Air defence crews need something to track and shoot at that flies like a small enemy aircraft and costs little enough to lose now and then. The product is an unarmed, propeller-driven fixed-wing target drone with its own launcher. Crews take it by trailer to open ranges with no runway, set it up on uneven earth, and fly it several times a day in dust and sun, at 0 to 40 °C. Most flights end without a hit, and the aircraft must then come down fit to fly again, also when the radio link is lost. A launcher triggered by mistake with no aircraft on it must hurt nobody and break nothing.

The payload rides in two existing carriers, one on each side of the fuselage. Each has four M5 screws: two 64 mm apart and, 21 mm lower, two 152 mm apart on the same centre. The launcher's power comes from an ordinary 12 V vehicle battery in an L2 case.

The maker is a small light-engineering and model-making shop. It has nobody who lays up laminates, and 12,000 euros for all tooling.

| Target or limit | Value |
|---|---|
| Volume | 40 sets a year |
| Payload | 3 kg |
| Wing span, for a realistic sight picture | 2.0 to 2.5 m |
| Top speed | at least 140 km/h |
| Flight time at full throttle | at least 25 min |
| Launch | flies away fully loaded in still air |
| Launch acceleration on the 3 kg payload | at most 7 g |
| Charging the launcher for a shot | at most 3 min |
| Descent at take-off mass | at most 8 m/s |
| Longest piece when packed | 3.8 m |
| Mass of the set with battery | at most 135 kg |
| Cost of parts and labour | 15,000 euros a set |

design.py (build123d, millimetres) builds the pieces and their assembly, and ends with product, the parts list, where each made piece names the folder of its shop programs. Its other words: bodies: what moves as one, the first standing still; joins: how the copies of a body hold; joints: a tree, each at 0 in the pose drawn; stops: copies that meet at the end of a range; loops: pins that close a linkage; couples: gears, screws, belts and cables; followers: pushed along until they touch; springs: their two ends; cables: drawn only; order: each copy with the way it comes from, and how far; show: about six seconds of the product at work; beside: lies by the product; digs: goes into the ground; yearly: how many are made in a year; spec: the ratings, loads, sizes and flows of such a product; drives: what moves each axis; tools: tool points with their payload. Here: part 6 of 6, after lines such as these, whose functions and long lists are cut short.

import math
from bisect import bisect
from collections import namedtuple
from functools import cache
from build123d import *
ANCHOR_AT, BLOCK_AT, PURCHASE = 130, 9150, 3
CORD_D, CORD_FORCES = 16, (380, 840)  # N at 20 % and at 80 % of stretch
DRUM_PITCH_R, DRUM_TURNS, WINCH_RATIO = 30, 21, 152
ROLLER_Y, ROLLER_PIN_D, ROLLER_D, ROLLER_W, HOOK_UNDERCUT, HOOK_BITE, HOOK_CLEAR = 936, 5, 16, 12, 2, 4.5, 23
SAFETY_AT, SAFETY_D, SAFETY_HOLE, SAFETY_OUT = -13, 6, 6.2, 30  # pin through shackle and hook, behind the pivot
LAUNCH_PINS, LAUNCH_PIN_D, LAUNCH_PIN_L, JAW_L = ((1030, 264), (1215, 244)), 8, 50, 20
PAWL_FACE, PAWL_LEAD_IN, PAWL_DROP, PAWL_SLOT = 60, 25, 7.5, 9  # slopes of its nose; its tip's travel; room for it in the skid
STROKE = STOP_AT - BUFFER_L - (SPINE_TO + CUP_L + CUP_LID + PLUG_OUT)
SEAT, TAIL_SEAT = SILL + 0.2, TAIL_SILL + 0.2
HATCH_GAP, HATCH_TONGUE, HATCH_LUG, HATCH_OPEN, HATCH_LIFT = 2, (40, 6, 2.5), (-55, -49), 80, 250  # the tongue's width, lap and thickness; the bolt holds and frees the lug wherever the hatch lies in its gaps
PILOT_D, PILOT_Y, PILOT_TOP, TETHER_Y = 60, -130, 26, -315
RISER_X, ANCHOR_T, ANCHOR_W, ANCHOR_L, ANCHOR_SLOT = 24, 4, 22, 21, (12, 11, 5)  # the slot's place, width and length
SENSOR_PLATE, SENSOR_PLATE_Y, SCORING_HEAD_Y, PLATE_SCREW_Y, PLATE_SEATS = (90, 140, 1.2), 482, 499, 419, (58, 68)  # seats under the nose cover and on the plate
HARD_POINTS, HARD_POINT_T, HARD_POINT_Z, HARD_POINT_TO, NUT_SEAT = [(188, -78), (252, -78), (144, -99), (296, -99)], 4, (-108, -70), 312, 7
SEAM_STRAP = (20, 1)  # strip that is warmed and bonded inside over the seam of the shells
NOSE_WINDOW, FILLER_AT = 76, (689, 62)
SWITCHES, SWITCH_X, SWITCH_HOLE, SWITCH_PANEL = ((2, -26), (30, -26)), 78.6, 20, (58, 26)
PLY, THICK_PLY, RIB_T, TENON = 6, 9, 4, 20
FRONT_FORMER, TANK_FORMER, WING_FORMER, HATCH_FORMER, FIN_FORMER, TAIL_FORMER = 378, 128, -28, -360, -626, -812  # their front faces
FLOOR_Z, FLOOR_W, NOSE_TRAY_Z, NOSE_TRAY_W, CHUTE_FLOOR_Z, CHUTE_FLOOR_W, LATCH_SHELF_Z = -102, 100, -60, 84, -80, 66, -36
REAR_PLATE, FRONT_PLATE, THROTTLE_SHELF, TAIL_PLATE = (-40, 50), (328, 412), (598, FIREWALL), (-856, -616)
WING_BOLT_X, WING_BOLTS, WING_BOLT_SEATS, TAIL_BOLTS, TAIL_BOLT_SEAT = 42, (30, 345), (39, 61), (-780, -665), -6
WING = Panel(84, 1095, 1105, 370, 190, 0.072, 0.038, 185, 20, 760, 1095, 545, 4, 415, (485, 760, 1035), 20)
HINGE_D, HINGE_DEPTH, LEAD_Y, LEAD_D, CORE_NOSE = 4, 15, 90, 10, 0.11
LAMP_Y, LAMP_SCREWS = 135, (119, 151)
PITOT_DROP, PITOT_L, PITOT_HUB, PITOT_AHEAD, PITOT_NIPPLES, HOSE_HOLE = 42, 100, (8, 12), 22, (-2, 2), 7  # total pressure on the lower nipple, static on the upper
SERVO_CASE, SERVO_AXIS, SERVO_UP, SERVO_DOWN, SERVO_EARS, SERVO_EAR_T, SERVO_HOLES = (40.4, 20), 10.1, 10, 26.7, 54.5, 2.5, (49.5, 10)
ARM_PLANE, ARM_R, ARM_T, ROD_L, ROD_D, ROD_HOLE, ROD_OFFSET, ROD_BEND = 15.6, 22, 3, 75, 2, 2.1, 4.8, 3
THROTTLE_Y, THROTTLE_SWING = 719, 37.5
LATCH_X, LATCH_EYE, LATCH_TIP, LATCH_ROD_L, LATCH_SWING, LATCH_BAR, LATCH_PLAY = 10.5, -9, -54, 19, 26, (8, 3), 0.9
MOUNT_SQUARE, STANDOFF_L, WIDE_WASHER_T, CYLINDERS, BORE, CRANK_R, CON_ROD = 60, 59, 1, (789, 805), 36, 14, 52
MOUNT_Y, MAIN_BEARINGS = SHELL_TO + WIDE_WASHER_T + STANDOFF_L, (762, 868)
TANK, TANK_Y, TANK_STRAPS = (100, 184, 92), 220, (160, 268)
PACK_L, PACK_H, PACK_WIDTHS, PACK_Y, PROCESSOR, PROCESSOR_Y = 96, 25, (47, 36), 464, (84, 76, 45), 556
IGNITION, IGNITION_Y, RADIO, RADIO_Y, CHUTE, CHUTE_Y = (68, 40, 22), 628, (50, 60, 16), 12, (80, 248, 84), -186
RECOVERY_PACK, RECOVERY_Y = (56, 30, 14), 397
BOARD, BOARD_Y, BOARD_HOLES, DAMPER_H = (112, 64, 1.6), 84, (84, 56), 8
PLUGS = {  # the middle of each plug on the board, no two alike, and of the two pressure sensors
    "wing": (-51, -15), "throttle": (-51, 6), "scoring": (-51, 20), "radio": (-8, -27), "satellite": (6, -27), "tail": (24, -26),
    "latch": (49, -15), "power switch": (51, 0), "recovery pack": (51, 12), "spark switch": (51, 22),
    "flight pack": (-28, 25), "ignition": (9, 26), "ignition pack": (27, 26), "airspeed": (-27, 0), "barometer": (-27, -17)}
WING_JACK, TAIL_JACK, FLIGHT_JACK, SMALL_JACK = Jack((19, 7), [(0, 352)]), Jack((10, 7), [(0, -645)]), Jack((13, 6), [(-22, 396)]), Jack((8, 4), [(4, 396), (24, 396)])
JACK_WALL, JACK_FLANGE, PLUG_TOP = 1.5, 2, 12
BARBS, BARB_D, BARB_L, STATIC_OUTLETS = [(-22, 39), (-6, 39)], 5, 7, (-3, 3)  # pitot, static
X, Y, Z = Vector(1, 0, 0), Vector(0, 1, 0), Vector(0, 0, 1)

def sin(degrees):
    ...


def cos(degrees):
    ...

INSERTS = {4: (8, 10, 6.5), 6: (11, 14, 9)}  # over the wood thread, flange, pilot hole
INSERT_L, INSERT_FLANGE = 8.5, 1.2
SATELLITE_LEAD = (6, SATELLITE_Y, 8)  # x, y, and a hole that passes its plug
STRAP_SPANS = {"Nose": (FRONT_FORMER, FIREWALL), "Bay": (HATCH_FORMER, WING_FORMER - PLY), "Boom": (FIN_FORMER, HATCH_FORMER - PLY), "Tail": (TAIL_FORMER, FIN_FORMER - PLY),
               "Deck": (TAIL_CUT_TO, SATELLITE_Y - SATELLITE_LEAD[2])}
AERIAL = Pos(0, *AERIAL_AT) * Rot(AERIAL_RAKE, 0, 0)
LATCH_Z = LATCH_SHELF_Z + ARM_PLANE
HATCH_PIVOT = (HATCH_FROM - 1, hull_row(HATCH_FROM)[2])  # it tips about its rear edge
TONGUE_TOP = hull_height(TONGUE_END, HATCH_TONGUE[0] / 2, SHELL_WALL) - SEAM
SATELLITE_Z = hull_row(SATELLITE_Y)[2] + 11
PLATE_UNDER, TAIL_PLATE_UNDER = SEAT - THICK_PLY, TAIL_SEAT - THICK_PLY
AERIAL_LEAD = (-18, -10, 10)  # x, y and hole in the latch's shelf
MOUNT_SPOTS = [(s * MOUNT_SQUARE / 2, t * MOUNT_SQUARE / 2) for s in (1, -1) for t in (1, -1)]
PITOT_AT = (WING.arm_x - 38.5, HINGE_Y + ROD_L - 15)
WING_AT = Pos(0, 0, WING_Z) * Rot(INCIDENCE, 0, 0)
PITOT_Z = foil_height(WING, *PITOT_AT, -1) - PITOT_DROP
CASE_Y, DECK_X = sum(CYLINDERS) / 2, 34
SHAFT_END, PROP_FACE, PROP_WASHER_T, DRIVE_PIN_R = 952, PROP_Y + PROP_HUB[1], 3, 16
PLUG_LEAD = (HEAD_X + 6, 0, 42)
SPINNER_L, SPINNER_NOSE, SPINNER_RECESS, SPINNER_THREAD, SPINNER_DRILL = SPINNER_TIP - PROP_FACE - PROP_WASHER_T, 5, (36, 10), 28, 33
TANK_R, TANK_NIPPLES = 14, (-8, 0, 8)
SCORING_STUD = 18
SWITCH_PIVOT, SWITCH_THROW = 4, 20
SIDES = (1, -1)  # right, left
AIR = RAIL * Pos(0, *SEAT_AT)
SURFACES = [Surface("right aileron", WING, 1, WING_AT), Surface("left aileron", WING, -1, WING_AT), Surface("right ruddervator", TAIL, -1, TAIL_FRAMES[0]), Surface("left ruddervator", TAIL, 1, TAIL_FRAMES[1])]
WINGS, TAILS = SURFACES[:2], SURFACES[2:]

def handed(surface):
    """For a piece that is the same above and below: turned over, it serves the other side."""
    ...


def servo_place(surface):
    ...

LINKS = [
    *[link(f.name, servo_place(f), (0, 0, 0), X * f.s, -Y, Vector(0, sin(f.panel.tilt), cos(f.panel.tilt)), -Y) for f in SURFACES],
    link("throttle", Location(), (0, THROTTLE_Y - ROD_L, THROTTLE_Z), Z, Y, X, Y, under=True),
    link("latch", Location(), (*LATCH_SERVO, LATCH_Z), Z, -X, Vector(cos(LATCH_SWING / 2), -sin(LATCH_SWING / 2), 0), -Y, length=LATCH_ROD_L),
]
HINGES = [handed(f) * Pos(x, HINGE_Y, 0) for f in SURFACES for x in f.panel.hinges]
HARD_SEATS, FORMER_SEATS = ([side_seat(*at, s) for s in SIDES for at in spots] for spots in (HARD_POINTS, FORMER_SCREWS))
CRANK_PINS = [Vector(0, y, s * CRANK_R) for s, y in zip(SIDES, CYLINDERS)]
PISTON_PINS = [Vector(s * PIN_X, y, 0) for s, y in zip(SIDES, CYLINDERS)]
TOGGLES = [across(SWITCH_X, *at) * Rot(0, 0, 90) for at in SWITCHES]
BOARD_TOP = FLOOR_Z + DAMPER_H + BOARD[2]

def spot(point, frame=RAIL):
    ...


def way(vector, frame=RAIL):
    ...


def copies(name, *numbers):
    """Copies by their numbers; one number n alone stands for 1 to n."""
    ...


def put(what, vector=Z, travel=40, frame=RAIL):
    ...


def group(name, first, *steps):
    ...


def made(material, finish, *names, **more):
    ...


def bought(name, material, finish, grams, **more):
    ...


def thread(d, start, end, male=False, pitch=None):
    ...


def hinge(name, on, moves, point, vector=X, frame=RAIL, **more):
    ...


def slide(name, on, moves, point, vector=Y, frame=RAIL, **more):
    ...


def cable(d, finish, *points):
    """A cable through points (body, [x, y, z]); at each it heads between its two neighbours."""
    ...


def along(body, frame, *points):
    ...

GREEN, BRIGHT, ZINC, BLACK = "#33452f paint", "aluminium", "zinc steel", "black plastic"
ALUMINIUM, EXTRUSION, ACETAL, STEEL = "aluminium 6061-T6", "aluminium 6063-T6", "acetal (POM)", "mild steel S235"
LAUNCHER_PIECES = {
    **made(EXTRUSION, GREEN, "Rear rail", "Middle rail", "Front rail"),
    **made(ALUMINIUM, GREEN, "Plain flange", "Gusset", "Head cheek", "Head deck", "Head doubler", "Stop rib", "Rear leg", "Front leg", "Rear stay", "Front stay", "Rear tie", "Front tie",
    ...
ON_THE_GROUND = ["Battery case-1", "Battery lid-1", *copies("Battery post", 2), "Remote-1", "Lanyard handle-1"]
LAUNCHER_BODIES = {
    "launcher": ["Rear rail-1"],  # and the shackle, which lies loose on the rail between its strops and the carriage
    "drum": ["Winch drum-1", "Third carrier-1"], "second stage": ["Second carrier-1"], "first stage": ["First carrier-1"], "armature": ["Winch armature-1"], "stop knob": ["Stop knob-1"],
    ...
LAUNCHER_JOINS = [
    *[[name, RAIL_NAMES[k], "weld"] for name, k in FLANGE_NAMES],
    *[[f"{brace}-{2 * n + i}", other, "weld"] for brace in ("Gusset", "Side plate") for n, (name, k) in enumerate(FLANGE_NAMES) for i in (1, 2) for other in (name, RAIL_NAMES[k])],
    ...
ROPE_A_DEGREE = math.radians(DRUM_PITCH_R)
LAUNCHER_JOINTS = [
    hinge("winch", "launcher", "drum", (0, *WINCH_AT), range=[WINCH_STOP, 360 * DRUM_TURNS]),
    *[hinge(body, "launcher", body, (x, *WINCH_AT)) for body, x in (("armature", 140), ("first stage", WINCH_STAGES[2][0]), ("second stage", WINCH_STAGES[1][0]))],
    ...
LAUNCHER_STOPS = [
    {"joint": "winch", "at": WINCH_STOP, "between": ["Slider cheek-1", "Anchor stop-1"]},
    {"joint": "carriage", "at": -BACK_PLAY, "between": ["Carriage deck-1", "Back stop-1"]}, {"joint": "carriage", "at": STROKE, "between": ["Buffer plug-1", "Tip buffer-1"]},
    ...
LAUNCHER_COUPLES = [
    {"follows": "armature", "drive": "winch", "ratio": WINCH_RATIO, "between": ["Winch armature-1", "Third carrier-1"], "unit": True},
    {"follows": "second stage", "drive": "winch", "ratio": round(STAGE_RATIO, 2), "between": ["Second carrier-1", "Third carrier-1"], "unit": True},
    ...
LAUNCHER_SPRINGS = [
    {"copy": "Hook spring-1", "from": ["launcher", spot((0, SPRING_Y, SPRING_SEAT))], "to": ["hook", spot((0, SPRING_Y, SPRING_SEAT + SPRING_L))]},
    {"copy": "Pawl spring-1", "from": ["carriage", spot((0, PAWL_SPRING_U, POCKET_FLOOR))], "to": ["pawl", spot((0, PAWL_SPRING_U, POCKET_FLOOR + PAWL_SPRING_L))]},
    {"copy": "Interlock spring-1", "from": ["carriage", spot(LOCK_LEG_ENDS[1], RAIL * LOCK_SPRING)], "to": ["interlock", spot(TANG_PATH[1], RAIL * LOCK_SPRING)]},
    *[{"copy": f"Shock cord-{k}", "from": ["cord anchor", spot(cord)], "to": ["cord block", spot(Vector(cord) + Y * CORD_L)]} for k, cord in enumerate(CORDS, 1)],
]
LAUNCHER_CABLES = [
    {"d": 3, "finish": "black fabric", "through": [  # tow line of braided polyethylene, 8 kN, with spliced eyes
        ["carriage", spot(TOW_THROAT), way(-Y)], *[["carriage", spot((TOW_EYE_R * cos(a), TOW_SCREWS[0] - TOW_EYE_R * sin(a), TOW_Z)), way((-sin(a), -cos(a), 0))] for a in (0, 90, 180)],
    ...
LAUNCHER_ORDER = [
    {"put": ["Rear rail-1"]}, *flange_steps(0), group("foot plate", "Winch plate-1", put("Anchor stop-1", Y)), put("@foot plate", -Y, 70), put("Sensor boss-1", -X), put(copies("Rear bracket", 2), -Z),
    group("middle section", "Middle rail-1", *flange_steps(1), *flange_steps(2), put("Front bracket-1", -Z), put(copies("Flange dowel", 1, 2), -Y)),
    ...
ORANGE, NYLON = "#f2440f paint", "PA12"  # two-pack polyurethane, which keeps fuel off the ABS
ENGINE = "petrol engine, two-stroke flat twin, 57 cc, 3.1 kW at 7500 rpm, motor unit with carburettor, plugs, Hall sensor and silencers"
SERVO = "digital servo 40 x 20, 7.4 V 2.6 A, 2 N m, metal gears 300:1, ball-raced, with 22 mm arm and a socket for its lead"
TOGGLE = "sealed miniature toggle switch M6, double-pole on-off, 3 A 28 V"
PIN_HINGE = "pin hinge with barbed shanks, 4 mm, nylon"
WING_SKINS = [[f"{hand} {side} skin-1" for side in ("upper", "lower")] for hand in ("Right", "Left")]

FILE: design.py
TAIL_SKINS = [[f"{hand} {side} skin-1" for side in ("outer", "inner")] for hand in ("Right", "Left")]
CORES = [*[[f"{hand} {side} core-1" for side in ("upper", "lower")] for hand in ("Right", "Left")], ["Tail core B-1", "Tail core A-1"], ["Tail core A-2", "Tail core B-2"]]

# The copies of each flying surface; skins and cores with the servo's side first
Kit = namedtuple("Kit", "skins cores root_rib tip_rib rear_spar tip spar centre flap box bead")
KITS = [
    Kit(WING_SKINS[0], CORES[0], "Wing root rib-1", "Wing tip rib-1", "Wing rear spar-1", "Right wing tip-1", "Wing spar-1", "Wing centre-1", "Aileron-1", "Servo box A-1", "Right nose bead-1"),
    Kit(WING_SKINS[1], CORES[1], "Wing root rib-2", "Wing tip rib-2", "Wing rear spar-2", "Left wing tip-1", "Wing spar-1", "Wing centre-1", "Aileron-2", "Servo box B-1", "Left nose bead-1"),
    Kit(TAIL_SKINS[0], CORES[2], "Tail root rib-1", "Tail tip rib-1", "Tail rear spar-1", "Tail tip-1", "Tail spar-1", "Tail saddle-1", "Ruddervator-1", "Servo box B-2", "Tail nose bead-1"),
    Kit(TAIL_SKINS[1], CORES[3], "Tail root rib-2", "Tail tip rib-2", "Tail rear spar-2", "Tail tip-2", "Tail spar-2", "Tail saddle-1", "Ruddervator-2", "Servo box A-2", "Tail nose bead-2"),
]
FITTINGS = ["Right tip fitting-1", "Left tip fitting-1"]
SHELLS = ["Right shell-1", "Left shell-1"]
FORMERS = ["Firewall-1", "Front former-1", "Tank former-1", "Wing former-1", "Hatch former-1", "Fin former-1", "Tail former-1"]
SEAM_STRAPS = [f"{name} seam strap-1" for name in STRAP_SPANS]
DOUBLERS = ["Right hard point-1", "Left hard point-1"]
JACKS = {"Wing": ("connector pair 12-way, keyed, with panel socket, 5 A a pin", 4), "Tail": ("connector pair 6-way, keyed, with panel socket, 5 A a pin", 2),
         "Flight pack": ("connector pair XT60 with panel socket, 30 A", 4), "Small pack": ("connector pair XT30 with panel socket, 15 A", 1.5)}  # and the grams of each half
FRONT_SOCKETS, PACK_PLUGS = ["Wing socket-1", "Flight pack socket-1", *copies("Small pack socket", 2)], ["Flight pack plug-1", *copies("Small pack plug", 2)]
PLATES = ["Throttle shelf-1", "Front wing plate-1", "Rear wing plate-1", "Tail plate-1", "Keel-1"]
TRAYS = ["Floor tray-1", "Nose tray-1", "Chute floor-1", "Latch shelf-1", "Tank cleat-1"]
ENGINE_FIXED = ["Crankcase-1", *copies("Cylinder", 2), *copies("Main bearing", 2), "Carburettor-1", *copies("Plug cap", 2), *copies("Silencer", 2)]
ENGINE_MOVING = ["Crankshaft-1", *copies("Con rod", 2), *copies("Piston", 2), "Throttle valve-1"]


def kinds(names):
    return [name.rsplit("-", 1)[0] for name in names]


def wood_insert(d, grams):
    return bought(f"flanged screw-in insert for plywood M{d} x 9.7", "mild steel", ZINC, grams,
                  threads=[thread(d, (0, 0, -INSERT_L), (0, 0, INSERT_FLANGE)), thread(INSERTS[d][0], (0, 0, 0), (0, 0, -INSERT_L), True, -2.5)])


AIRCRAFT_PIECES = {
    **made("ABS", ORANGE, *kinds(SHELLS), *kinds(skin for kit in KITS for skin in kit.skins)),
    **made("foam", "white foam", *kinds(half for kit in KITS for half in kit.cores)),
    **made(NYLON, ORANGE, "Tail cone", "Nose cap", "Nose cover", "Aerial deck", "Parachute hatch", "Belly skid", "Wing centre", "Tail saddle", "Right wing tip", "Left wing tip", "Tail tip", "Pitot mount"),
    **made(NYLON, BLACK, "Satellite housing", "Switch panel", *kinds(FITTINGS)),
    **made(NYLON, "white plastic", "Latch guide", "Servo box A", "Servo box B", *kinds(DOUBLERS)),
    **made(NYLON, "#77727c paint", "Sensor plate"),
    **made(NYLON, "#a3121a plastic", "Control horn"),
    **made("ABS", "white plastic", "Servo lid"),
    **made("plywood", "plywood", *kinds(FORMERS + PLATES + TRAYS), "Keel web", "Longeron"),
    **made("plywood", ORANGE, "Wing root rib", "Wing tip rib", "Tail root rib", "Tail tip rib"),
    **made("spruce", ORANGE, "Wing rear spar", "Tail rear spar"),
    **made("cedar", ORANGE, "Trailing edge", "Aileron", "Ruddervator"),
    **made("stainless spring steel 301", "stainless steel", "Pushrod", "Latch rod"),
    **made(ALUMINIUM, BRIGHT, "Engine standoff"),
    **made(ALUMINIUM, "polished aluminium", "Spinner", threads=[thread(10, (0, 0, SPINNER_RECESS[1]), (0, 0, SPINNER_THREAD))]),
    **made("stainless steel 304", "stainless steel", "Riser anchor"),
    **made("brass C260", "brass", "Latch bolt"),
    **made("FR4", "green", "Autopilot board"),
    **{name: {"bought": size} for name, size in {
        "Cover screw": "ISO4762 M4x20", "Airframe washer": "ISO7089 M6", "Launch pin": "ISO2338 8x50", "Skid bolt": "ISO4762 M6x25", "Wing bolt": "ISO4762 M6x50", "Front wing bolt": "ISO4762 M6x70", "Tail bolt": "ISO4762 M6x20",
        "Tip screw": "TAPPING 2.9x16", "Lid screw": "TAPPING 2.2x6.5", "Servo screw": "ISO4762 M3x16", "Servo nut": "ISO10511 M3", "Engine screw": "ISO4762 M5x80",
        "Former screw": "TAPPING 2.2x9.5", "Plate screw": "TAPPING 2.9x9.5", "Payload screw": "ISO7380 M5x12", "Payload nut": "ISO4032 M5", "Scoring head washer": "ISO7089 M8", "Scoring head nut": "ISO4035 M8",
        "Propeller nut": "ISO4032 M10", "Aerial nut": "ISO4032 M6", "Damper nut": "ISO10511 M3", "Board screw": "ISO7380 M3x6", "Switch nut": "ISO4035 M6x0.75", "Lamp": "LED 5"}.items()},
    "Wood insert": wood_insert(6, 3.8), "Cover insert": wood_insert(4, 2),
    "Engine washer": bought("large washer 5.3 x 15 x 1, ISO 7093", "stainless steel 304", "stainless steel", 1.2),
    "Lead grommet": bought("grommet for a 24 mm hole in a 9 mm wall, 20 mm bore", "rubber NBR", "black rubber", 3),
    "Hose grommet": bought("grommet for a 10 mm hole in a 9 mm wall, 6 mm bore", "rubber NBR", "black rubber", 1),
    **{f"{name} {half}": bought(pair, "pa6 with gilt brass contacts", "yellow plastic" if "pack" in name else BLACK, grams) for name, (pair, grams) in JACKS.items() for half in ("socket", "plug")},
    **{name: bought("epoxy resin thickened with glass microballoons", "epoxy resin", "white plastic", grams) for name, grams in (("Right nose bead", 28), ("Left nose bead", 28), ("Tail nose bead", 5))},
    **{f"{name} seam strap": bought(f"ABS strip {SEAM_STRAP[0]} x {SEAM_STRAP[1]} x {end - start - 2}", "ABS", "white plastic", round((end - start) * 0.021, 1), flexible=True) for name, (start, end) in STRAP_SPANS.items()},
    "Pitot tube": bought("pitot-static tube 4 x 100 with an 8 mm hub and two nipples for 1.5 mm hose", "aluminium", BRIGHT, 4),
    "Pitot barb": bought("bulkhead barb for 1.5 mm hose, straight", "pa6", "white plastic", 0.5), "Static barb": bought("bulkhead barb for 1.5 mm hose, Y", "pa6", "blue plastic", 0.6),
    "Wing spar": bought("carbon fibre tube 20 x 17 x 1520", "carbon fibre", BLACK, 205),
    "Tail spar": bought("carbon fibre tube 8 x 6 x 318", "carbon fibre", BLACK, 11),
    "Hinge fork": bought(PIN_HINGE, "pa6", "white plastic", 0.2), "Hinge tongue": bought(PIN_HINGE, "pa6", "white plastic", 0.2),
    "Servo case": bought(SERVO, "pa6, glass-filled", BLACK, 57), "Servo arm": bought(SERVO, "aluminium", "#a3121a paint", 3),
    "Switch body": bought(TOGGLE, "pa6 and brass", BLACK, 4, threads=[thread(6, (0, 0, -3), (0, 0, 5), True, 0.75)]), "Switch lever": bought(TOGGLE, "brass", "chrome", 1),
    "Rod keeper": bought("push-on retaining clip for 2 mm rod", "spring steel", "blackened steel", 0.2),
    "Crankcase": bought(ENGINE, "aluminium A380", BRIGHT, 440, threads=[thread(5, (x, MOUNT_Y, z), (x, MOUNT_Y + 10, z)) for x, z in MOUNT_SPOTS]),
    "Cylinder": bought(ENGINE, "aluminium A380", "grey metal", 250),
    "Crankshaft": bought(ENGINE, "steel", "steel", 450, threads=[thread(10, (0, SHAFT_END, 0), (0, PROP_FACE - 5, 0), True)]),
    "Main bearing": bought(ENGINE, "bearing steel 100Cr6", "steel", 21), "Con rod": bought(ENGINE, "steel", "steel", 30), "Piston": bought(ENGINE, "aluminium", BRIGHT, 45),
    "Carburettor": bought(ENGINE, "aluminium A380", BRIGHT, 80), "Throttle valve": bought(ENGINE, "brass", "brass", 8),
    "Plug cap": bought(ENGINE, "steel and rubber", "nickel plated", 35), "Silencer": bought(ENGINE, "aluminium", "blackened steel", 45),
    "Propeller washer": bought("propeller washer 56 x 10.2 x 3", "aluminium", BRIGHT, 19),
    "Propeller": bought("three-blade propeller 21 x 14 in, carbon composite", "carbon fibre", BLACK, 210),
    "Fuel tank": bought("fuel tank 1.5 l with clunk pick-up, filter and vent", "HDPE", "white plastic", 150),
    "Fuel filler": bought("fuel filler valve with cap, 8 mm shank", "aluminium", "black paint", 14),
    **{name: bought(f"hook-and-loop strap 20 x {length}", "nylon webbing", "black fabric", grams, flexible=True) for name, length, grams in (("Tank strap", 500, 9), ("Pack strap", 300, 6), ("Processor strap", 350, 7))},
    "Flight pack": bought("lithium battery pack 2S 7.4 V 5 Ah with protection board, 20 A fuse, thermistor and plug-in lead", "lithium cells in a hard case", "blue plastic", 225),
    "Ignition pack": bought("lithium battery pack 2S 7.4 V 2.6 Ah with protection board, 3 A fuse, thermistor and plug-in lead", "lithium cells in a hard case", "blue plastic", 140),
    "Recovery pack": bought("lithium battery pack 2S 7.4 V 0.8 Ah with protection board, 3 A fuse, thermistor and plug-in lead", "lithium cells in a hard case", "blue plastic", 48),
    "Scoring processor": bought("miss-distance scoring processor, 7.4 V 3 W, with sensor input and serial port", "aluminium case", "grey paint", 380),
    "Scoring head": bought("acoustic sensor head for miss-distance scoring, M8 stud, plug-in lead", "stainless steel 303", "#b5703c paint", 18, threads=[thread(8, (0, 0, 0), (0, 0, -SCORING_STUD), True)]),
    "Ignition unit": bought("twin capacitor-discharge ignition unit, 6 to 8.4 V 0.8 A", "steel case", "nickel plated", 165),
    "Radio modem": bought("radio modem 430 MHz 1 W, 5 V, serial port", "aluminium case", "black paint", 65),
    "Satellite receiver": bought("satellite receiver with patch aerial, 3.3 V, serial port", "ceramic and FR4", "grey plastic", 14),
    "Whip aerial": bought("whip aerial 430 MHz, M6 stud", "rubber on steel wire", "#2a1412 plastic", 24, threads=[thread(6, (0, 0, 0), (0, 0, -17), True)]),
    "Parachute": bought("packed recovery parachute 7 m2 with spring pilot chute and four-legged bridle", "nylon fabric", "white fabric", 920),
    "Board damper": bought("rubber buffer mount 8 x 8 M3, stud and tapped hole", "steel and bonded elastomer", BLACK, 2,
                           threads=[thread(3, (0, 0, 0), (0, 0, -11), True), thread(3, (0, 0, DAMPER_H), (0, 0, DAMPER_H - 5))]),
}


def hinges_of(k, half):
    return copies(f"Hinge {half}", 3 * k + 1, 3 * k + 2, 3 * k + 3)


def keepers_of(k):
    return copies("Rod keeper", 2 * k + 1, 2 * k + 2)


RODS = [*copies("Pushrod", 5), "Latch rod-1"]
SWITCH_NAMES = ("spark switch", "power switch")
FOLLOWERS = [*[f"{f.name} surface" for f in SURFACES], "throttle valve", "latch bolt"]  # what each servo's rod moves
AIRCRAFT_BODIES = {
    "aircraft": [
        *SHELLS, *FORMERS, *PLATES, *TRAYS, *ENGINE_FIXED, *FITTINGS, *SEAM_STRAPS, *DOUBLERS, *FRONT_SOCKETS, *PACK_PLUGS,
        *dict.fromkeys(name for kit in KITS for name in (*kit.skins, *kit.cores, *kit[2:8], kit.box, kit.bead)),
        *[f"{name}-1" for name in (
            "Tail cone", "Nose cap", "Nose cover", "Aerial deck", "Satellite housing", "Switch panel", "Belly skid", "Pitot mount", "Pitot tube", "Latch guide", "Fuel tank",
            "Fuel filler", "Flight pack", "Ignition pack", "Pack strap", "Scoring processor", "Processor strap", "Ignition unit", "Radio modem", "Parachute", "Satellite receiver", "Whip aerial",
            "Aerial nut", "Autopilot board", "Lead grommet", "Sensor plate", "Plate screw", "Scoring head", "Scoring head washer", "Scoring head nut", "Recovery pack", "Pitot barb", "Static barb", "Wing plug", "Tail socket", "Tail plug")],
        *[copy for name, count in {
            "Cover screw": 4, "Airframe washer": 4, "Launch pin": 2, "Skid bolt": 2, "Wood insert": 8, "Cover insert": 4, "Wing bolt": 2, "Front wing bolt": 2, "Trailing edge": 2, "Lamp": 2, "Tip screw": 4, "Tail bolt": 2,
            "Hinge fork": 12, "Servo lid": 4, "Lid screw": 16, "Servo case": 6, "Servo screw": 8, "Servo nut": 8, "Engine standoff": 4, "Engine washer": 8, "Engine screw": 4, "Hose grommet": 2, "Tank strap": 2,
            "Switch body": 2, "Switch nut": 2, "Board damper": 4, "Damper nut": 4, "Board screw": 4,
            "Keel web": 2, "Longeron": 2, "Riser anchor": 4, "Former screw": 4, "Payload nut": 8, "Payload screw": 8}.items() for copy in copies(name, count)]],
    "propeller": ["Crankshaft-1", "Propeller-1", "Propeller washer-1", "Propeller nut-1", "Spinner-1"],
    **{f"{part} {k}": [f"{part.capitalize()}-{k}"] for part in ("con rod", "piston") for k in (1, 2)},
    **{f"{one.name} arm": [f"Servo arm-{k + 1}"] for k, one in enumerate(LINKS)},
    **{f"{one.name} rod": [RODS[k], *keepers_of(k)] for k, one in enumerate(LINKS)},
    **{FOLLOWERS[k]: [kit.flap, f"Control horn-{k + 1}", *hinges_of(k, "tongue")] for k, kit in enumerate(KITS)},
    "throttle valve": ["Throttle valve-1"], "latch bolt": ["Latch bolt-1"], "hatch": ["Parachute hatch-1"], **{name: [f"Switch lever-{k}"] for k, name in enumerate(SWITCH_NAMES, 1)},
}


def glued(one, *others):
    return [[one, other, "glue"] for other in others]


def panel_joins(k):
    kit = KITS[k]
    return [*[pair for skin, half in zip(kit.skins, kit.cores) for pair in glued(half, skin, kit.spar, kit.root_rib, kit.tip_rib, kit.rear_spar, kit.box)], *glued(*kit.cores),
            *[pair for skin in kit.skins for pair in glued(skin, kit.rear_spar, kit.root_rib, kit.tip_rib)], *glued(*kit.skins), *glued(kit.bead, *kit.skins, *kit.cores),
            *glued(kit.root_rib, kit.centre), *glued(kit.tip_rib, kit.tip), *glued(kit.rear_spar, *hinges_of(k, "fork")), *glued(kit.flap, f"Control horn-{k + 1}", *hinges_of(k, "tongue"))]


# Bonds are epoxy, and screws in inserts and tapped holes get medium threadlocker
AIRCRAFT_JOINS = [
    *glued(*SHELLS), *[pair for half in SHELLS for pair in glued(half, *FORMERS, *PLATES, *SEAM_STRAPS, "Tail cone-1", "Satellite housing-1")],
    *[pair for k, half in enumerate(SHELLS, 1) for pair in (
        *glued(f"Keel web-{k}", half, "Keel-1", "Floor tray-1", *FORMERS[1:4]), *glued(f"Longeron-{k}", half, *PLATES[:3], "Front former-1", "Wing former-1", "Hatch former-1"),
        *glued(DOUBLERS[k - 1], half, "Floor tray-1", "Tank former-1", *copies("Payload nut", *range(4 * k - 3, 4 * k + 1))))],
    *glued("Keel-1", "Front former-1"), *glued("Floor tray-1", "Tank former-1", "Tank cleat-1"), *glued("Nose tray-1", "Recovery pack-1"),
    *glued("Front wing plate-1", *FRONT_SOCKETS), *glued("Rear wing plate-1", "Pitot barb-1", "Static barb-1"), *glued("Tail plate-1", "Tail socket-1"),
    *glued("Floor tray-1", "Front former-1", "Wing former-1", "Radio modem-1"), *glued("Nose tray-1", "Front former-1", "Firewall-1", "Ignition unit-1"),
    *glued("Chute floor-1", "Wing former-1", "Hatch former-1"), *glued("Latch shelf-1", "Wing former-1", "Latch guide-1"), *glued("Firewall-1", "Throttle shelf-1", "Nose cap-1"),
    *glued("Front wing plate-1", "Front former-1"), *glued("Rear wing plate-1", "Wing former-1", "Aerial deck-1"), *glued("Tail plate-1", "Fin former-1", "Tail former-1"),
    *glued("Right shell-1", "Switch panel-1"), *glued("Satellite housing-1", "Satellite receiver-1"), *glued("Nose cap-1", "Fuel filler-1"),
    *glued("Belly skid-1", *copies("Launch pin", 2)), *glued("Pitot mount-1", "Left lower skin-1", "Pitot tube-1"), *glued("Wing centre-1", "Wing spar-1"), *glued("Tail saddle-1", *copies("Tail spar", 2)),
    *[pair for k in range(4) for pair in panel_joins(k)],
    *[pair for k in (1, 2) for pair in (*glued(f"Trailing edge-{k}", f"Wing rear spar-{k}"), *glued(f"Lamp-{k}", FITTINGS[k - 1]))],
    *[[keeper, RODS[k], "clamp"] for k in range(6) for keeper in keepers_of(k)],
    *[[strap_, other, "tie"] for strap_, others in (("Tank strap-1", ("Fuel tank-1", "Floor tray-1")), ("Tank strap-2", ("Fuel tank-1", "Floor tray-1")),
                                                    ("Pack strap-1", ("Flight pack-1", "Ignition pack-1", "Nose tray-1")), ("Processor strap-1", ("Scoring processor-1", "Nose tray-1"))) for other in others],
    ["Parachute-1", "Chute floor-1", "rests"],
]

FLY_OFF = 1500
SERVO_RANGES = [*[[-f.panel.throw, f.panel.throw] for f in SURFACES], [-THROTTLE_SWING, THROTTLE_SWING], [0, LATCH_SWING]]
AIRCRAFT_JOINTS = [
    slide("fly-off", "carriage", "aircraft", (0, *LAUNCH_PINS[0]), range=[0, FLY_OFF], comes_out=True, holds_by=["Pawl-1", "Launch pin-2"]),
    hinge("propeller", "aircraft", "propeller", (0, CASE_Y, 0), Y, AIR),
    *[hinge(f"con rod {k}", "propeller", f"con rod {k}", pin, Y, AIR) for k, pin in enumerate(CRANK_PINS, 1)],
    *[slide(f"piston {k}", "aircraft", f"piston {k}", pin, X, AIR) for k, pin in enumerate(PISTON_PINS, 1)],
    *[hinge(one.name, "aircraft", f"{one.name} arm", (0, 0, SERVO_UP), Z, AIR * one.servo, range=swing) for one, swing in zip(LINKS, SERVO_RANGES)],
    *[hinge(f"{one.name} rod", f"{one.name} arm", f"{one.name} rod", (0, 0, 0), Z, AIR * one.rod) for one in LINKS],
    *[hinge(body, "aircraft", body, (0, 0, 0), X, AIR * HINGES[3 * k + 1]) for k, body in enumerate(FOLLOWERS[:4])],
    hinge("throttle valve", "aircraft", "throttle valve", (0, THROTTLE_Y, 8), Z, AIR),
    slide("latch bolt", "aircraft", "latch bolt", (LATCH_X, WING_FORMER + 7, LATCH_Z), Y, AIR),
    {**slide("hatch", "aircraft", "hatch", (0, *HATCH_PIVOT), Z, AIR, range={"turn": [0, HATCH_OPEN], "slide": [0, HATCH_LIFT]}, after={"latch": LATCH_SWING, "hatch.turn": HATCH_OPEN}, loose=True,
             holds_by=["Latch bolt-1", "Parachute hatch-1"]), "type": "turn-slide", "about": way(X)},
    *[hinge(name, "aircraft", name, (0, 0, SWITCH_PIVOT), -Y, AIR * place, range=[0, SWITCH_THROW], holds_by=[f"Switch lever-{k}", f"Switch body-{k}"]) for k, (name, place) in enumerate(zip(SWITCH_NAMES, TOGGLES), 1)],
]

AIRCRAFT_LOOPS = [
    *[{"between": [f"con rod {k}", f"piston {k}"], "at": spot(pin, AIR), "axis": way(Y, AIR)} for k, pin in enumerate(PISTON_PINS, 1)],
    *[{"between": [f"{one.name} rod", body], "at": spot((one.length, 0, 0), AIR * one.rod), "axis": way(Z, AIR * one.rod)} for one, body in zip(LINKS, FOLLOWERS)],
]

AIRCRAFT_STOPS = [
    {"joint": "fly-off", "at": 0, "between": ["Launch pin-1", "Pylon plate-1"]},
    {"joint": "hatch.turn", "at": 0, "between": ["Parachute hatch-1", "Right shell-1"]},
]


def aboard(*points, frame=Location()):
    return along("aircraft", AIR * frame, *points)


def plug(name, pin=0.0):
    """The last two points of a lead, which comes down on its plug; pin: so far from the plug's middle."""
    x, y = PLUGS[name][0] + pin, PLUGS[name][1]
    return aboard((x, BOARD_Y + y, BOARD_TOP + 16), (x, BOARD_Y + y, BOARD_TOP + 0.5))


def channel(surface, start, y, z):
    """Along the groove in the cores, from start to the root, at y and z from its middle. Leads and hoses are laid before the panel is closed, and get their plugs afterward."""
    return aboard(*[(surface.s * x, LEAD_Y + y, z) for x in (start, start - 8, surface.panel.root + 4, surface.panel.root - 8) if x <= start], frame=surface.frame)


def servo_lead(surface):
    x = -surface.s * (ARM_PLANE + SERVO_DOWN - 4)
    return [*aboard((x, -SERVO_AXIS, 0), (x, -21, -1.5), frame=servo_place(surface)), *channel(surface, surface.panel.arm_x - 46, 1, 2)]


def past_chute(s, z):
    return aboard((s * 34, HATCH_FORMER - 12, z), (s * 37, HATCH_FORMER + 8, z), (s * 46, -312, z - 4), (s * 49, -80, -58), (s * 46, WING_FORMER - 3, -60), (s * 42, 10, -64))


def past_tank(s, z, x):
    """From the front former's window back to the board."""
    return aboard((s * (x - 4), FRONT_FORMER - 20, z), (s * x, 300, z - 4), (s * x, 150, z - 10), (s * (x - 3), TANK_FORMER - 8, z - 13))


def on_plug(at, pin=0.0, seat=SEAT):
    """The last two points of a lead that comes down on the plug at a place on a plate."""
    return aboard((at[0] + pin, at[1], seat + PLUG_TOP + 8), (at[0] + pin, at[1], seat + PLUG_TOP))


def from_socket(at, pin=0.0, seat=SEAT):
    return aboard((at[0] + pin, at[1], seat - THICK_PLY), (at[0] + pin, at[1], seat - THICK_PLY - 7))


def wing_loop(s, x):
    """Under the spar, round a loop in the wing centre, and down on the wing's plug."""
    turn = [(s * (x + 14 - a / 40), 268 + 32 * sin(a), 26 - 22 * cos(a)) for a in range(0, 361, 60)]
    return [*aboard((s * (x + 54), 104, 14), (s * (x + 30), 150, 4), (s * (x + 22), WING.spar_y, 2), *turn, (s * (x + 2), 318, 20), (s * x, 340, 30)), *on_plug(WING_JACK.spots[0], s * x)]


def air_hose(k):
    """From a nipple of the pitot tube to its barb."""
    (x, y), pin, s = BARBS[k], PITOT_NIPPLES[k], 2 * k - 1
    rise = [(PITOT_AHEAD - 1, PITOT_Z + pin), (9, PITOT_Z + pin), (1.6 * s, PITOT_Z + pin + 10), (1.6 * s, -16), (1.6 * s, -7 + s), (-7, 2 * s - 1)]
    return [*aboard(*[(-PITOT_AT[0], PITOT_AT[1] + ahead, z) for ahead, z in rise], frame=WING_AT), *channel(WINGS[1], WING.arm_x - 48, 1.6 * s, -1.8),
            *aboard((-62, 102, 10 + 2 * s), (x - 26, 140, -2 + 2 * s), (x - 12, 162, 8), (x, 148, 26), (x, 100, 30), (x, y + 16, 29), (x, y, SEAT + BARB_L + 7), (x, y, SEAT + 1))]


def sensor_hose(barb, outlet, sensor, port):
    """From under a barb to a port of a pressure sensor on the board."""
    (x, y), (u, v) = barb, PLUGS[sensor]
    return aboard((x + outlet, y, PLATE_UNDER - 4), (x + outlet, y, PLATE_UNDER - 18), (x + outlet - 3, y + 12, -46), (u + port, BOARD_Y + v, BOARD_TOP + 22), (u + port, BOARD_Y + v, BOARD_TOP + 4))


def lamp_lead(surface):
    tip = [(WING.span + 1, LAMP_Y, 0), (WING.tip + 4, LAMP_Y - 2, 3), (WING.tip + 2.5, LAMP_SCREWS[0] + 6, 4.6), (WING.tip + 2.5, LAMP_SCREWS[0] - 4, 4.4), (WING.tip + 2.5, 106, 0.5), (WING.tip + 2.5, LEAD_Y + 4, 0)]
    return [*aboard(*[(surface.s * x, y, z) for x, y, z in tip], frame=surface.frame), *channel(surface, WING.tip - 3, -2, 1.8)]


LEAD, RED_LEAD, HOSE, TANK_TAP = "black rubber", "red rubber", "#d8c840 rubber", (TANK_Y + TANK[1] / 2 + 20, FLOOR_Z + TANK[2] / 2 + 14)
AIR_HOSES = ("white rubber", "blue rubber")  # pitot, static
PACK_LEADS = [  # name, side, diameter, half the pitch of its pins, where it leaves the pack, its socket, height beside the tank
    ("flight pack", -1, 3.5, 3.6, (-34, 424, NOSE_TRAY_Z + PACK_H), FLIGHT_JACK.spots[0], -40), ("recovery pack", 1, 1.6, 1.3, (10, 408, NOSE_TRAY_Z + RECOVERY_PACK[2]), SMALL_JACK.spots[0], -34),
    ("ignition pack", 1, 1.6, 2, (35, 424, NOSE_TRAY_Z + PACK_H), SMALL_JACK.spots[1], -42)]
AIRCRAFT_CABLES = [
    *[cable(2.5, LEAD, *servo_lead(f), *wing_loop(f.s, 3)) for f in WINGS],
    *[cable(2, LEAD, *lamp_lead(f), *wing_loop(f.s, 7)) for f in WINGS],
    cable(5, LEAD, *from_socket(WING_JACK.spots[0]), *aboard((-18, 350, -23), (-50, 342, -23), (-60, 318, -23), (-60, 150, -30), (-58, TANK_FORMER - 12, -36), (-52, 80, -56)), *plug("wing")),
    *[cable(2.5, LEAD, *servo_lead(f), *aboard((s * 20, -772, -5), (s * 11, -752, -18), (s * 10, -745, -42), (s * 10, -722, -52), (s * 10, -700, -42), (s * 11, -693, -18), (s * 15, -678, -3), (s * 13, -658, 5)),
            *on_plug(TAIL_JACK.spots[0], s * 2.5, TAIL_SEAT)) for f, s in zip(TAILS, SIDES)],
    cable(4, LEAD, *from_socket(TAIL_JACK.spots[0], 0, TAIL_SEAT), *aboard((4, FIN_FORMER - 3, -45), (12, -590, -47)), *past_chute(1, -42), *plug("tail")),
    cable(2.5, LEAD, *aboard((SERVO_AXIS, 0, 4 - SERVO_DOWN), (SERVO_AXIS + 8, 6, 4 - SERVO_DOWN), frame=LINKS[4].servo), *aboard((-24, 652, -19), (-50, 610, -20), (-54, 520, -24), (-52, 400, -28)), *past_tank(-1, -29, 55),
          *plug("throttle")),
    cable(2.5, LEAD, *aboard((SERVO_AXIS, 0, 4 - SERVO_DOWN), (SERVO_AXIS + 9, -3, 3 - SERVO_DOWN), frame=LINKS[5].servo), *aboard((-31, 32, -63), (-14, 44, -68), (32, 56, -64)), *plug("latch")),
    cable(2.5, LEAD, *aboard((*SATELLITE_LEAD[:2], SATELLITE_Z - 8.6), (*SATELLITE_LEAD[:2], 14), (16, -390, -16)), *past_chute(1, -35), *plug("satellite")),
    cable(2.5, LEAD, *aboard((0, 0, -17), (0, 0, -26), frame=AERIAL), *aboard((-9, -12, 2), (*AERIAL_LEAD[:2], -22), (*AERIAL_LEAD[:2], -52), (-15, -6, FLOOR_Z + RADIO[2]))),
    cable(3, LEAD, *aboard((-4, RADIO_Y + 16, FLOOR_Z + RADIO[2]), (-4, RADIO_Y + 22, -74)), *plug("radio")),
    *[cable(2.5, LEAD, *aboard((SWITCH_X - 18.1, y, z), (52, y + 4, z - 8), (46, y + 22, -56)), *plug(name)) for (y, z), name in zip(SWITCHES, SWITCH_NAMES)],
    *[lead for name, s, d, half, (x, y, z), at, height in PACK_LEADS for finish, pin in ((RED_LEAD, half), (LEAD, -half)) for lead in (
        cable(d, finish, *aboard((x + pin, y, z), (x + pin, FRONT_PLATE[1] + 12, 0), (at[0] + pin, FRONT_PLATE[1] + 2, 30)), *on_plug(at, pin)),
        cable(d, finish, *from_socket(at, pin), *aboard((s * 40, FRONT_FORMER + 8, height + 6 + s * pin / 2)), *past_tank(s, height + s * pin / 2, 62), *plug(name, pin)))],
    cable(3, LEAD, *aboard((-NOSE_TRAY_W / 2, 530, -34), (-52, 516, -34), (-57, 470, -33), (-58, 400, -33)), *past_tank(-1, -33, 65), *plug("scoring")),
    cable(3, LEAD, *aboard((0, SCORING_HEAD_Y, PLATE_SEATS[1] - SCORING_STUD), (-2, SCORING_HEAD_Y, 38), (-14, 470, 26), (-34, 440, 14), (-46, 456, -4), (-46, 490, 12), (-40, 520, 14), (-36, 530, -4),
                           (-36, 530, NOSE_TRAY_Z + PROCESSOR[2]))),  # slack enough to lift the nose cover
    cable(3, LEAD, *aboard((IGNITION[0] / 2, IGNITION_Y, -48), (50, 614, -44), (56, 560, -36), (54, 400, -30)), *past_tank(1, -29, 57), *plug("ignition")),
    *[cable(5, "black fabric", *aboard((s * 16, IGNITION_Y + IGNITION[1] / 2, -46), (s * 38, 660, -40), (s * 50, 654, -16)), *aboard((s * 50, 651, 12), (s * 34, 644, 43), (s * 11, 650, 38), (s * 5.5, 666, 32), (s * 5.5, 684, 32), (s * 10, 704, 31),
                                                                                                                                  (s * 22, 730, 46), (s * 52, 765, 62), (s * 96, y - 4, 62), (s * PLUG_LEAD[0], y, PLUG_LEAD[2])))
      for s, y in zip(SIDES, CYLINDERS)],

    cable(2, LEAD, *aboard((0, MAIN_BEARINGS[1] - 2, 23), (0, 842, 33), (0, 800, 38), (0, 750, 38), (0, 704, 27), (0, 684, 26.5), (0, 667, 26.5), (-14, 656, 25), (-34, 650, 22), (-46, 646, 6), (-47, 645, -20), (-44, 636, -44), (-IGNITION[0] / 2, IGNITION_Y, -48))),
    cable(5, HOSE, *aboard((TANK_NIPPLES[0], *TANK_TAP), (-10, 345, -40), (-20, FRONT_FORMER, -30), (-24, 440, -22), (-24, 510, -10), (-24, 560, -9), (-24, 600, -13), (-20, 640, -17), (-18, 664, -18), (-18, 686, -18), (-17, THROTTLE_Y - 17, -17))),
    cable(5, HOSE, *aboard((TANK_NIPPLES[1], *TANK_TAP), (0, 345, -40), (0, FRONT_FORMER, -28), (0, 440, -10), (0, 560, 24), (0, 650, 39.5), (0, 675, 39.5), (0, FILLER_AT[0] - 4, 41.5))),
    cable(5, HOSE, *aboard((TANK_NIPPLES[2], *TANK_TAP), (10, 345, -40), (20, FRONT_FORMER, -30), (24, 428, -18), (24, 470, 14), (24, 515, 22), (24, 556, 4), (24, 590, -10.5), (23, 612, -14),
                          (20, 640, -17), (18, 664, -18), (18, 686, -18), (17, 706, -26), (14, 716, -46))),  # the vent rises above the tank, so that it can't siphon
    *[cable(3, finish, *air_hose(k)) for k, finish in enumerate(AIR_HOSES)],
    *[cable(3, AIR_HOSES[k], *sensor_hose(BARBS[k], *more)) for k, *more in ((0, 0, "airspeed", -2), (1, STATIC_OUTLETS[0], "airspeed", 2), (1, STATIC_OUTLETS[1], "barometer", 2))],
    # The bridle's front legs lie back over the wing, its rear legs are folded back from their anchors, and a tether ties the hatch to the pilot chute
    *[cable(6, "white fabric", *aboard((s * WING_BOLT_X, WING_BOLTS[1] - ANCHOR_SLOT[0], 68), (s * WING_BOLT_X, 316, 68), (s * 43, 280, 59.5), (s * 44, 230, 57.5), (s * 44, 150, 46.5), (s * 36, 84, 41.5), (s * 27, 45, 42),
                                       (s * 26, 0, 40), (s * RISER_X, -44, 41), (s * RISER_X, -62, 33), (s * 22, -72, 14), (s * 18, -82, CHUTE_FLOOR_Z + CHUTE[2]))) for s in SIDES],
    *[cable(6, "white fabric", *aboard((s * WING_BOLT_X, WING_BOLTS[0] + ANCHOR_SLOT[0], 46), (s * 47, 56, 47), (s * 57, 54, 34), (s * 56, 28, 28), (s * 44, -4, 32), (s * 33, -30, 37), (s * 25, -45, 36),
                                       (s * RISER_X, -52, 22), (s * 22, -68, CHUTE_FLOOR_Z + CHUTE[2] - 1))) for s in SIDES],
    cable(2, "white fabric", *along("hatch", AIR, (0, TETHER_Y, TONGUE_TOP), (0, TETHER_Y, TONGUE_TOP - 6)),
          *aboard((14, -296, 10), (20, -240, 8), (20, -182, 8), (8, -174, 8), (4, -230, 8), (-2, -288, 8), (-16, -290, 8), (-18, -200, 10), (0, PILOT_Y - PILOT_D / 2, PILOT_TOP - 6))),
]


def servo_parts(k):
    return [f"Servo case-{k + 1}", f"Servo arm-{k + 1}"]


def rod_steps(k):
    frame = AIR * LINKS[k].rod
    return [put(RODS[k], Z, 12, frame), put(keepers_of(k), -Z, 5, frame)]


def upright_servo_steps(k):
    numbers = range(4 * k - 15, 4 * k - 11)
    return [put(servo_parts(k), Z, 40), put(copies("Servo screw", *numbers), Z, 25), put(copies("Servo nut", *numbers), -Z, 10)]


def panel_steps(k):
    kit, surface = KITS[k], SURFACES[k]
    frame, box, out = AIR * surface.frame, AIR * servo_place(surface), X * surface.s
    flap = group(f"flap {k + 1}", kit.flap, put(f"Control horn-{k + 1}", Z, 12, frame), *[put(pair, Y, 20, frame) for pair in zip(hinges_of(k, "fork"), hinges_of(k, "tongue"))])
    wing_only = [put(f"Trailing edge-{k + 1}", -Y, 20, frame), group(f"lamp {k + 1}", FITTINGS[k], put(f"Lamp-{k + 1}", -out, 40, frame)), put(f"@lamp {k + 1}", out, 50, frame),
                 put(copies("Tip screw", 2 * k + 1, 2 * k + 2), out, 30, frame)] if surface.panel is WING else []
    return [group(f"panel {k + 1}", kit.skins[1], put(kit.cores[1], Z, 40, frame), put(kit.cores[0], Z, 40, frame), {"put": [kit.bead], "in_place": "poured"}, put(kit.skins[0], Z, 40, frame), put(kit.rear_spar, -Y, 20, frame),
                  put(kit.root_rib, -out, 20, frame), put(kit.tip_rib, out, 20, frame), put(kit.tip, out, 20, frame), *wing_only,
                  put(kit.box, Z, 40, frame), put(servo_parts(k), Z, 40, box), put(f"Servo lid-{k + 1}", Z, 30, box), put(copies("Lid screw", *range(4 * k + 1, 4 * k + 5)), Z, 12, box),
                  flap, put(f"@flap {k + 1}", -Y, 20, frame), *rod_steps(k)),
            put(f"@panel {k + 1}", out, surface.panel.spar_to, frame)]


def with_inserts(board, inserts, side=-Z):
    return group(board.lower()[:-2], board, put(inserts, side, 12))


def hard_point_steps(k):
    nuts = [put(f"Payload nut-{n + 1}", -Z, 22, AIR * HARD_SEATS[n]) for n in range(4 * k, 4 * k + 4)]
    return [group(f"hard point {k + 1}", DOUBLERS[k], *nuts), put(f"@hard point {k + 1}", X * SIDES[k])]


def side_screws(name, seats):
    return [put(f"{name}-{n}", Z, 20, AIR * seat) for n, seat in enumerate(seats, 1)]


AIRCRAFT_ORDER = [
    group("aircraft", "Left shell-1", put(SEAM_STRAPS, X, 30),
          group("frame", "Floor tray-1", put("Tank former-1", -Y, 170), put("Tank cleat-1"), put(copies("Keel web", 2), -Z), with_inserts("Keel-1", copies("Wood insert", 7, 8), Z), put("@keel", -Z),
                put(copies("Board damper", 4), Z, 15), put(copies("Damper nut", 4), -Z, 10), put("Radio modem-1"), put("Wing former-1", -Y), put("Front former-1", Y), *hard_point_steps(0), *hard_point_steps(1),
                put("Chute floor-1", -Y), put("Hatch former-1", -Y), put("Nose tray-1", Y), put(["Ignition unit-1", "Recovery pack-1"]), put("Firewall-1", Y),
                put(["Lead grommet-1", *copies("Hose grommet", 2)], Y, 15),
                group("throttle shelf", "Throttle shelf-1", put(copies("Cover insert", 3, 4), -Z, 12), *upright_servo_steps(4)), put("@throttle shelf", -Y, 20),
                with_inserts("Front wing plate-1", [*copies("Wood insert", 3, 4), *copies("Cover insert", 2)]), put("@front wing plate"), with_inserts("Rear wing plate-1", copies("Wood insert", 2)), put("@rear wing plate"),
                put(FRONT_SOCKETS, Z, 15), put("Longeron-1", X), put("Longeron-2", -X)),
          put("@frame", X, 100),
          group("tail frame", "Tail plate-1", put(copies("Wood insert", 5, 6), -Z, 12), put(FORMERS[-2:], -Z), put("Tail socket-1", Z, 15)), put("@tail frame", X, 60),
          put("Tail cone-1", X, 60), put("Right shell-1", X, 100), *side_screws("Former screw", FORMER_SEATS), *side_screws("Payload screw", HARD_SEATS), put("Nose cap-1", Y), put("Fuel filler-1"),
          group("skid", "Belly skid-1", put(copies("Launch pin", 2), X, 50)), put("@skid", -Z), put(copies("Airframe washer", 1, 2), -Z), put(copies("Skid bolt", 2), -Z),
          group("satellite aerial", "Satellite housing-1", put("Satellite receiver-1", -Z, 25)), put("@satellite aerial"),
          group("switches", "Switch panel-1", *[put([f"Switch body-{k}", f"Switch lever-{k}"], -X, 30) for k in (1, 2)], put(copies("Switch nut", 2), X, 20)), put("@switches", X),
          put(copies("Engine washer", 5, 6, 7, 8), Y), put(copies("Engine standoff", 4), Y), put(ENGINE_FIXED + ENGINE_MOVING, Y, 60), put(copies("Engine washer", 4), -Y, 10), put(copies("Engine screw", 4), -Y, 85),
          {"put": ["Pushrod-5"], "path": [way(Z * -5.8), way(Y * -100), way(Z * 80)]}, put("Rod keeper-9", Z, 70), {"put": ["Rod keeper-10"], "path": [way(Z * 3.5), way(X * -12), way(Z * 70)]},
          put("Propeller-1", Y, 60), put("Propeller washer-1", Y), put("Propeller nut-1", Y), put("Spinner-1", Y),
          put("Parachute-1", Z, 130),
          {**put("Parachute hatch-1", Z, 60), "turn": {"at": spot((0, *HATCH_PIVOT), AIR), "axis": way(X), "angle": HATCH_OPEN}},
          group("latch", "Latch shelf-1", put("Latch guide-1"), put("Latch bolt-1", Y, 45), *upright_servo_steps(5), put("Latch rod-1", Z, 12),
                {"put": ["Rod keeper-11"], "path": [way(Z * -2.5), way(Y * 25)]}, put("Rod keeper-12", -Z, 5)),
          {"put": ["@latch"], "path": [way(Y * 108), way(Z * 100)]}, *[{"put": [barb], "path": [way(Z * -18), way(Y * 40), way(Z * 80)]} for barb in ("Pitot barb-1", "Static barb-1")],
          put("Autopilot board-1", Z, 130), put(copies("Board screw", 4)),
          put("Fuel tank-1", Z, 130), put(["Flight pack-1", "Ignition pack-1", "Scoring processor-1"], Z, 90),
          *[{"put": [name], "in_place": "tied"} for name in (*copies("Tank strap", 2), "Pack strap-1", "Processor strap-1")],
          group("aerial", "Aerial deck-1", put("Whip aerial-1", Z, 20, AIR * AERIAL), put("Aerial nut-1", -Z, 10, AIR * AERIAL)), put("@aerial"),
          group("tail", "Tail saddle-1", *[put(f"Tail spar-{k}", X, 50, AIR * handed(f)) for k, f in enumerate(TAILS, 1)], *panel_steps(2), *panel_steps(3)), put("Tail plug-1"), put("@tail"),
          put(copies("Airframe washer", 3, 4)), put(copies("Tail bolt", 2)),
          group("wing", "Wing centre-1", put("Wing spar-1", X, WING.spar_to + WING.root + 10), *panel_steps(0), *panel_steps(1),
                group("pitot", "Pitot mount-1", put("Pitot tube-1", Y, 40, AIR * WING_AT)), put("@pitot", -Z, 20, AIR * WING_AT)),
          put("Wing plug-1"), put("@wing", Z, 120), put(copies("Riser anchor", 4)), put(copies("Wing bolt", 2), Z, 55), put(copies("Front wing bolt", 2), Z, 75), put(PACK_PLUGS),
          group("nose cover", "Nose cover-1", put("Sensor plate-1"), put(["Scoring head-1", "Plate screw-1"]), put("Scoring head washer-1", -Z, 15), put("Scoring head nut-1", -Z, 15)), put("@nose cover", Z, 70), put(copies("Cover screw", 4), Z, 70)),
    {"put": ["@aircraft"], "path": [way(Y * 40), way(Z * 400)], "aside": {"Pawl-1": way(Z * -PAWL_DROP)}},  # the front pin pushes the pawl down as it slides in
]

# ---------------------------------------------------------------- The product

SURFACE_NAMES = [f.name for f in SURFACES]
# Fully drawn, the cords bring the aircraft at 17 kg to 23 m/s, 1.16 times its stalling speed, at 4.7 g; the tip buffer then takes 1.3 to 1.5 kJ from the carriage
# The carriage can't be shot empty: the interlock keeps the hook shut unless the aircraft, or a dummy with its weight and skid, is seated behind the pawl
CORD_PULL = 4 * CORD_FORCES[1]
product = {
    "name": "Target drone on its bungee launcher",
    "yearly": 40,
    "pieces": {**LAUNCHER_PIECES, **AIRCRAFT_PIECES},
    "bodies": {**LAUNCHER_BODIES, **AIRCRAFT_BODIES},
    "joins": LAUNCHER_JOINS + AIRCRAFT_JOINS,
    "joints": LAUNCHER_JOINTS + AIRCRAFT_JOINTS,
    "stops": LAUNCHER_STOPS + AIRCRAFT_STOPS,
    "loops": AIRCRAFT_LOOPS,
    "couples": LAUNCHER_COUPLES,
    "springs": LAUNCHER_SPRINGS,
    "followers": [{"joint": "pawl", "between": ["Pawl-1", "Launch pin-2"], "toward": -1}, {"joint": "interlock", "between": ["Interlock lever-1", "Belly skid-1"], "toward": -1}],
    "drives": [
        {"joint": "winch", "by": ["Winch motor-1", "Winch armature-1"], "rated": 110, "peak": 330, "speed": 75, "brake": True},
        {"joint": "propeller", "by": ["Crankcase-1", "Crankshaft-1"], "rated": 3.9, "peak": 4.4, "speed": 45000},
        *[{"joint": one.name, "by": servo_parts(k), "rated": 0.7, "peak": 2, "speed": 375} for k, one in enumerate(LINKS)],
    ],
    "tools": [{"on": DOUBLERS[0], "at": spot((0, *(sum(v) / len(v) for v in zip(*HARD_POINTS))), AIR), "payload_kg": 3}],  # the common centre of the two carriers
    # Launcher, 12 V from the 60 Ah battery, 80 A at full draw, 200 A at stall:
    #   battery - red and black 25 mm2 leads with clamps - breaker and reversing contactor in the winch's box - two 25 mm2 leads - winch motor, whose brake sets when the current stops.
    #   The contactor's coils, 3 A, are fed through the red stop knob, the rocker of the corded remote and, for drawing in, a relay that the limit switch beside the cord anchor holds shut; any of them cuts the motor.
    # Aircraft, 7.4 V from the flight pack, fused at 20 A, through its socket under the nose cover, and switched on the board by a MOSFET that the front toggle works:
    #   7.4 V, 16 A at stall: six servos, each with its own driver and potentiometer, on a three-wire lead with a resettable 3 A fuse of its own, the wing's and the tail's through their plugs;
    #   scoring processor, 0.4 A, fused at 1 A, with its serial line and the lead of its acoustic head.
    #   5 V, 0.8 A, from the board's regulator: radio modem (coaxial lead on to the whip), two wing-tip lamps.
    #   3.3 V, 0.2 A: processor, inertial sensor, airspeed sensor (pitot and static hose), barometer (static hose), satellite receiver.
    # Aircraft, 7.4 V from the recovery pack, fused at 3 A, through the front toggle's second pole: it and the flight pack feed the latch's servo and a watchdog, each through a diode.
    #   The watchdog passes on the processor's pulses for the latch, and draws the latch by itself a second after they stop; the spark has then gone with the processor.
    # Aircraft, 7.4 V from the ignition pack, fused at 3 A, 0.8 A: rear toggle and the fail-safe's MOSFET in series - ignition unit - two plug leads; the Hall sensor's lead goes to the ignition unit,
    #   which returns the speed to the board. Either stops the engine; on loss of link the processor cuts the spark and then draws the parachute's latch.
    "cables": LAUNCHER_CABLES + AIRCRAFT_CABLES,
    "order": LAUNCHER_ORDER + AIRCRAFT_ORDER,
    "beside": ON_THE_GROUND + copies("Ground stake", 2),
    "digs": copies("Ground peg", 4) + copies("Ground stake", 2),
    "show": [
        {"move": {"winch": 1440}, "seconds": 0.5}, {"move": {"winch": 0}, "seconds": 0.5},
        {"move": dict(zip(SURFACE_NAMES, (20, 20, 25, -25))), "seconds": 0.4},
        {"move": dict(zip(SURFACE_NAMES, (-20, -20, -25, 25))), "seconds": 0.5},
        {"move": dict.fromkeys(SURFACE_NAMES, 0), "seconds": 0.4},
        {"move": {"safety pin": SAFETY_OUT, "throttle": THROTTLE_SWING, "propeller": 720}, "seconds": 0.7, "steady": True},
        {"move": {"release": HOOK_CLEAR, "propeller": 1080}, "seconds": 0.3, "steady": True},
        {"move": {"carriage": STROKE, "propeller": 2880}, "seconds": 1.6, "steady": True},
        {"move": {"fly-off": 6, "propeller": 2970}, "seconds": 0.1, "steady": True},
        {"move": {"fly-off": FLY_OFF, "propeller": 3240}, "seconds": 0.4, "steady": True},
        {"move": {"throttle": -THROTTLE_SWING, "latch": LATCH_SWING, "propeller": 3360}, "seconds": 0.3},
        {"move": {"hatch.turn": HATCH_OPEN}, "seconds": 0.3}, {"move": {"hatch.slide": HATCH_LIFT}, "seconds": 0.3},
    ],
    "spec": {
        "grams": 112000,
        "volts": 12,
        "work": [
            {"drive": "winch", "by": "motor", "out": "cord anchor", "travel": round(360 * DRUM_TURNS * ROPE_A_DEGREE), "newtons": CORD_PULL, "rated": 110000},
            *[{"drive": f.name, "by": "motor", "out": body, "travel": 2 * f.panel.throw, "newtons": 500, "rated": 700} for f, body in zip(SURFACES, FOLLOWERS)],
        ],
        "loads": [
            {"on": "Tow screw-1", "newtons": CORD_PULL / PURCHASE, "way": way(Y)},
            {"on": "Winch drum-1", "newtons": CORD_PULL, "way": way(Y)},
            {"on": "Tip sheave-1", "newtons": 2 * CORD_PULL / PURCHASE, "way": way(-Y)},
            {"on": "Propeller-1", "newtons": 125, "way": way(Y)},  # static thrust
        ],
    },
}
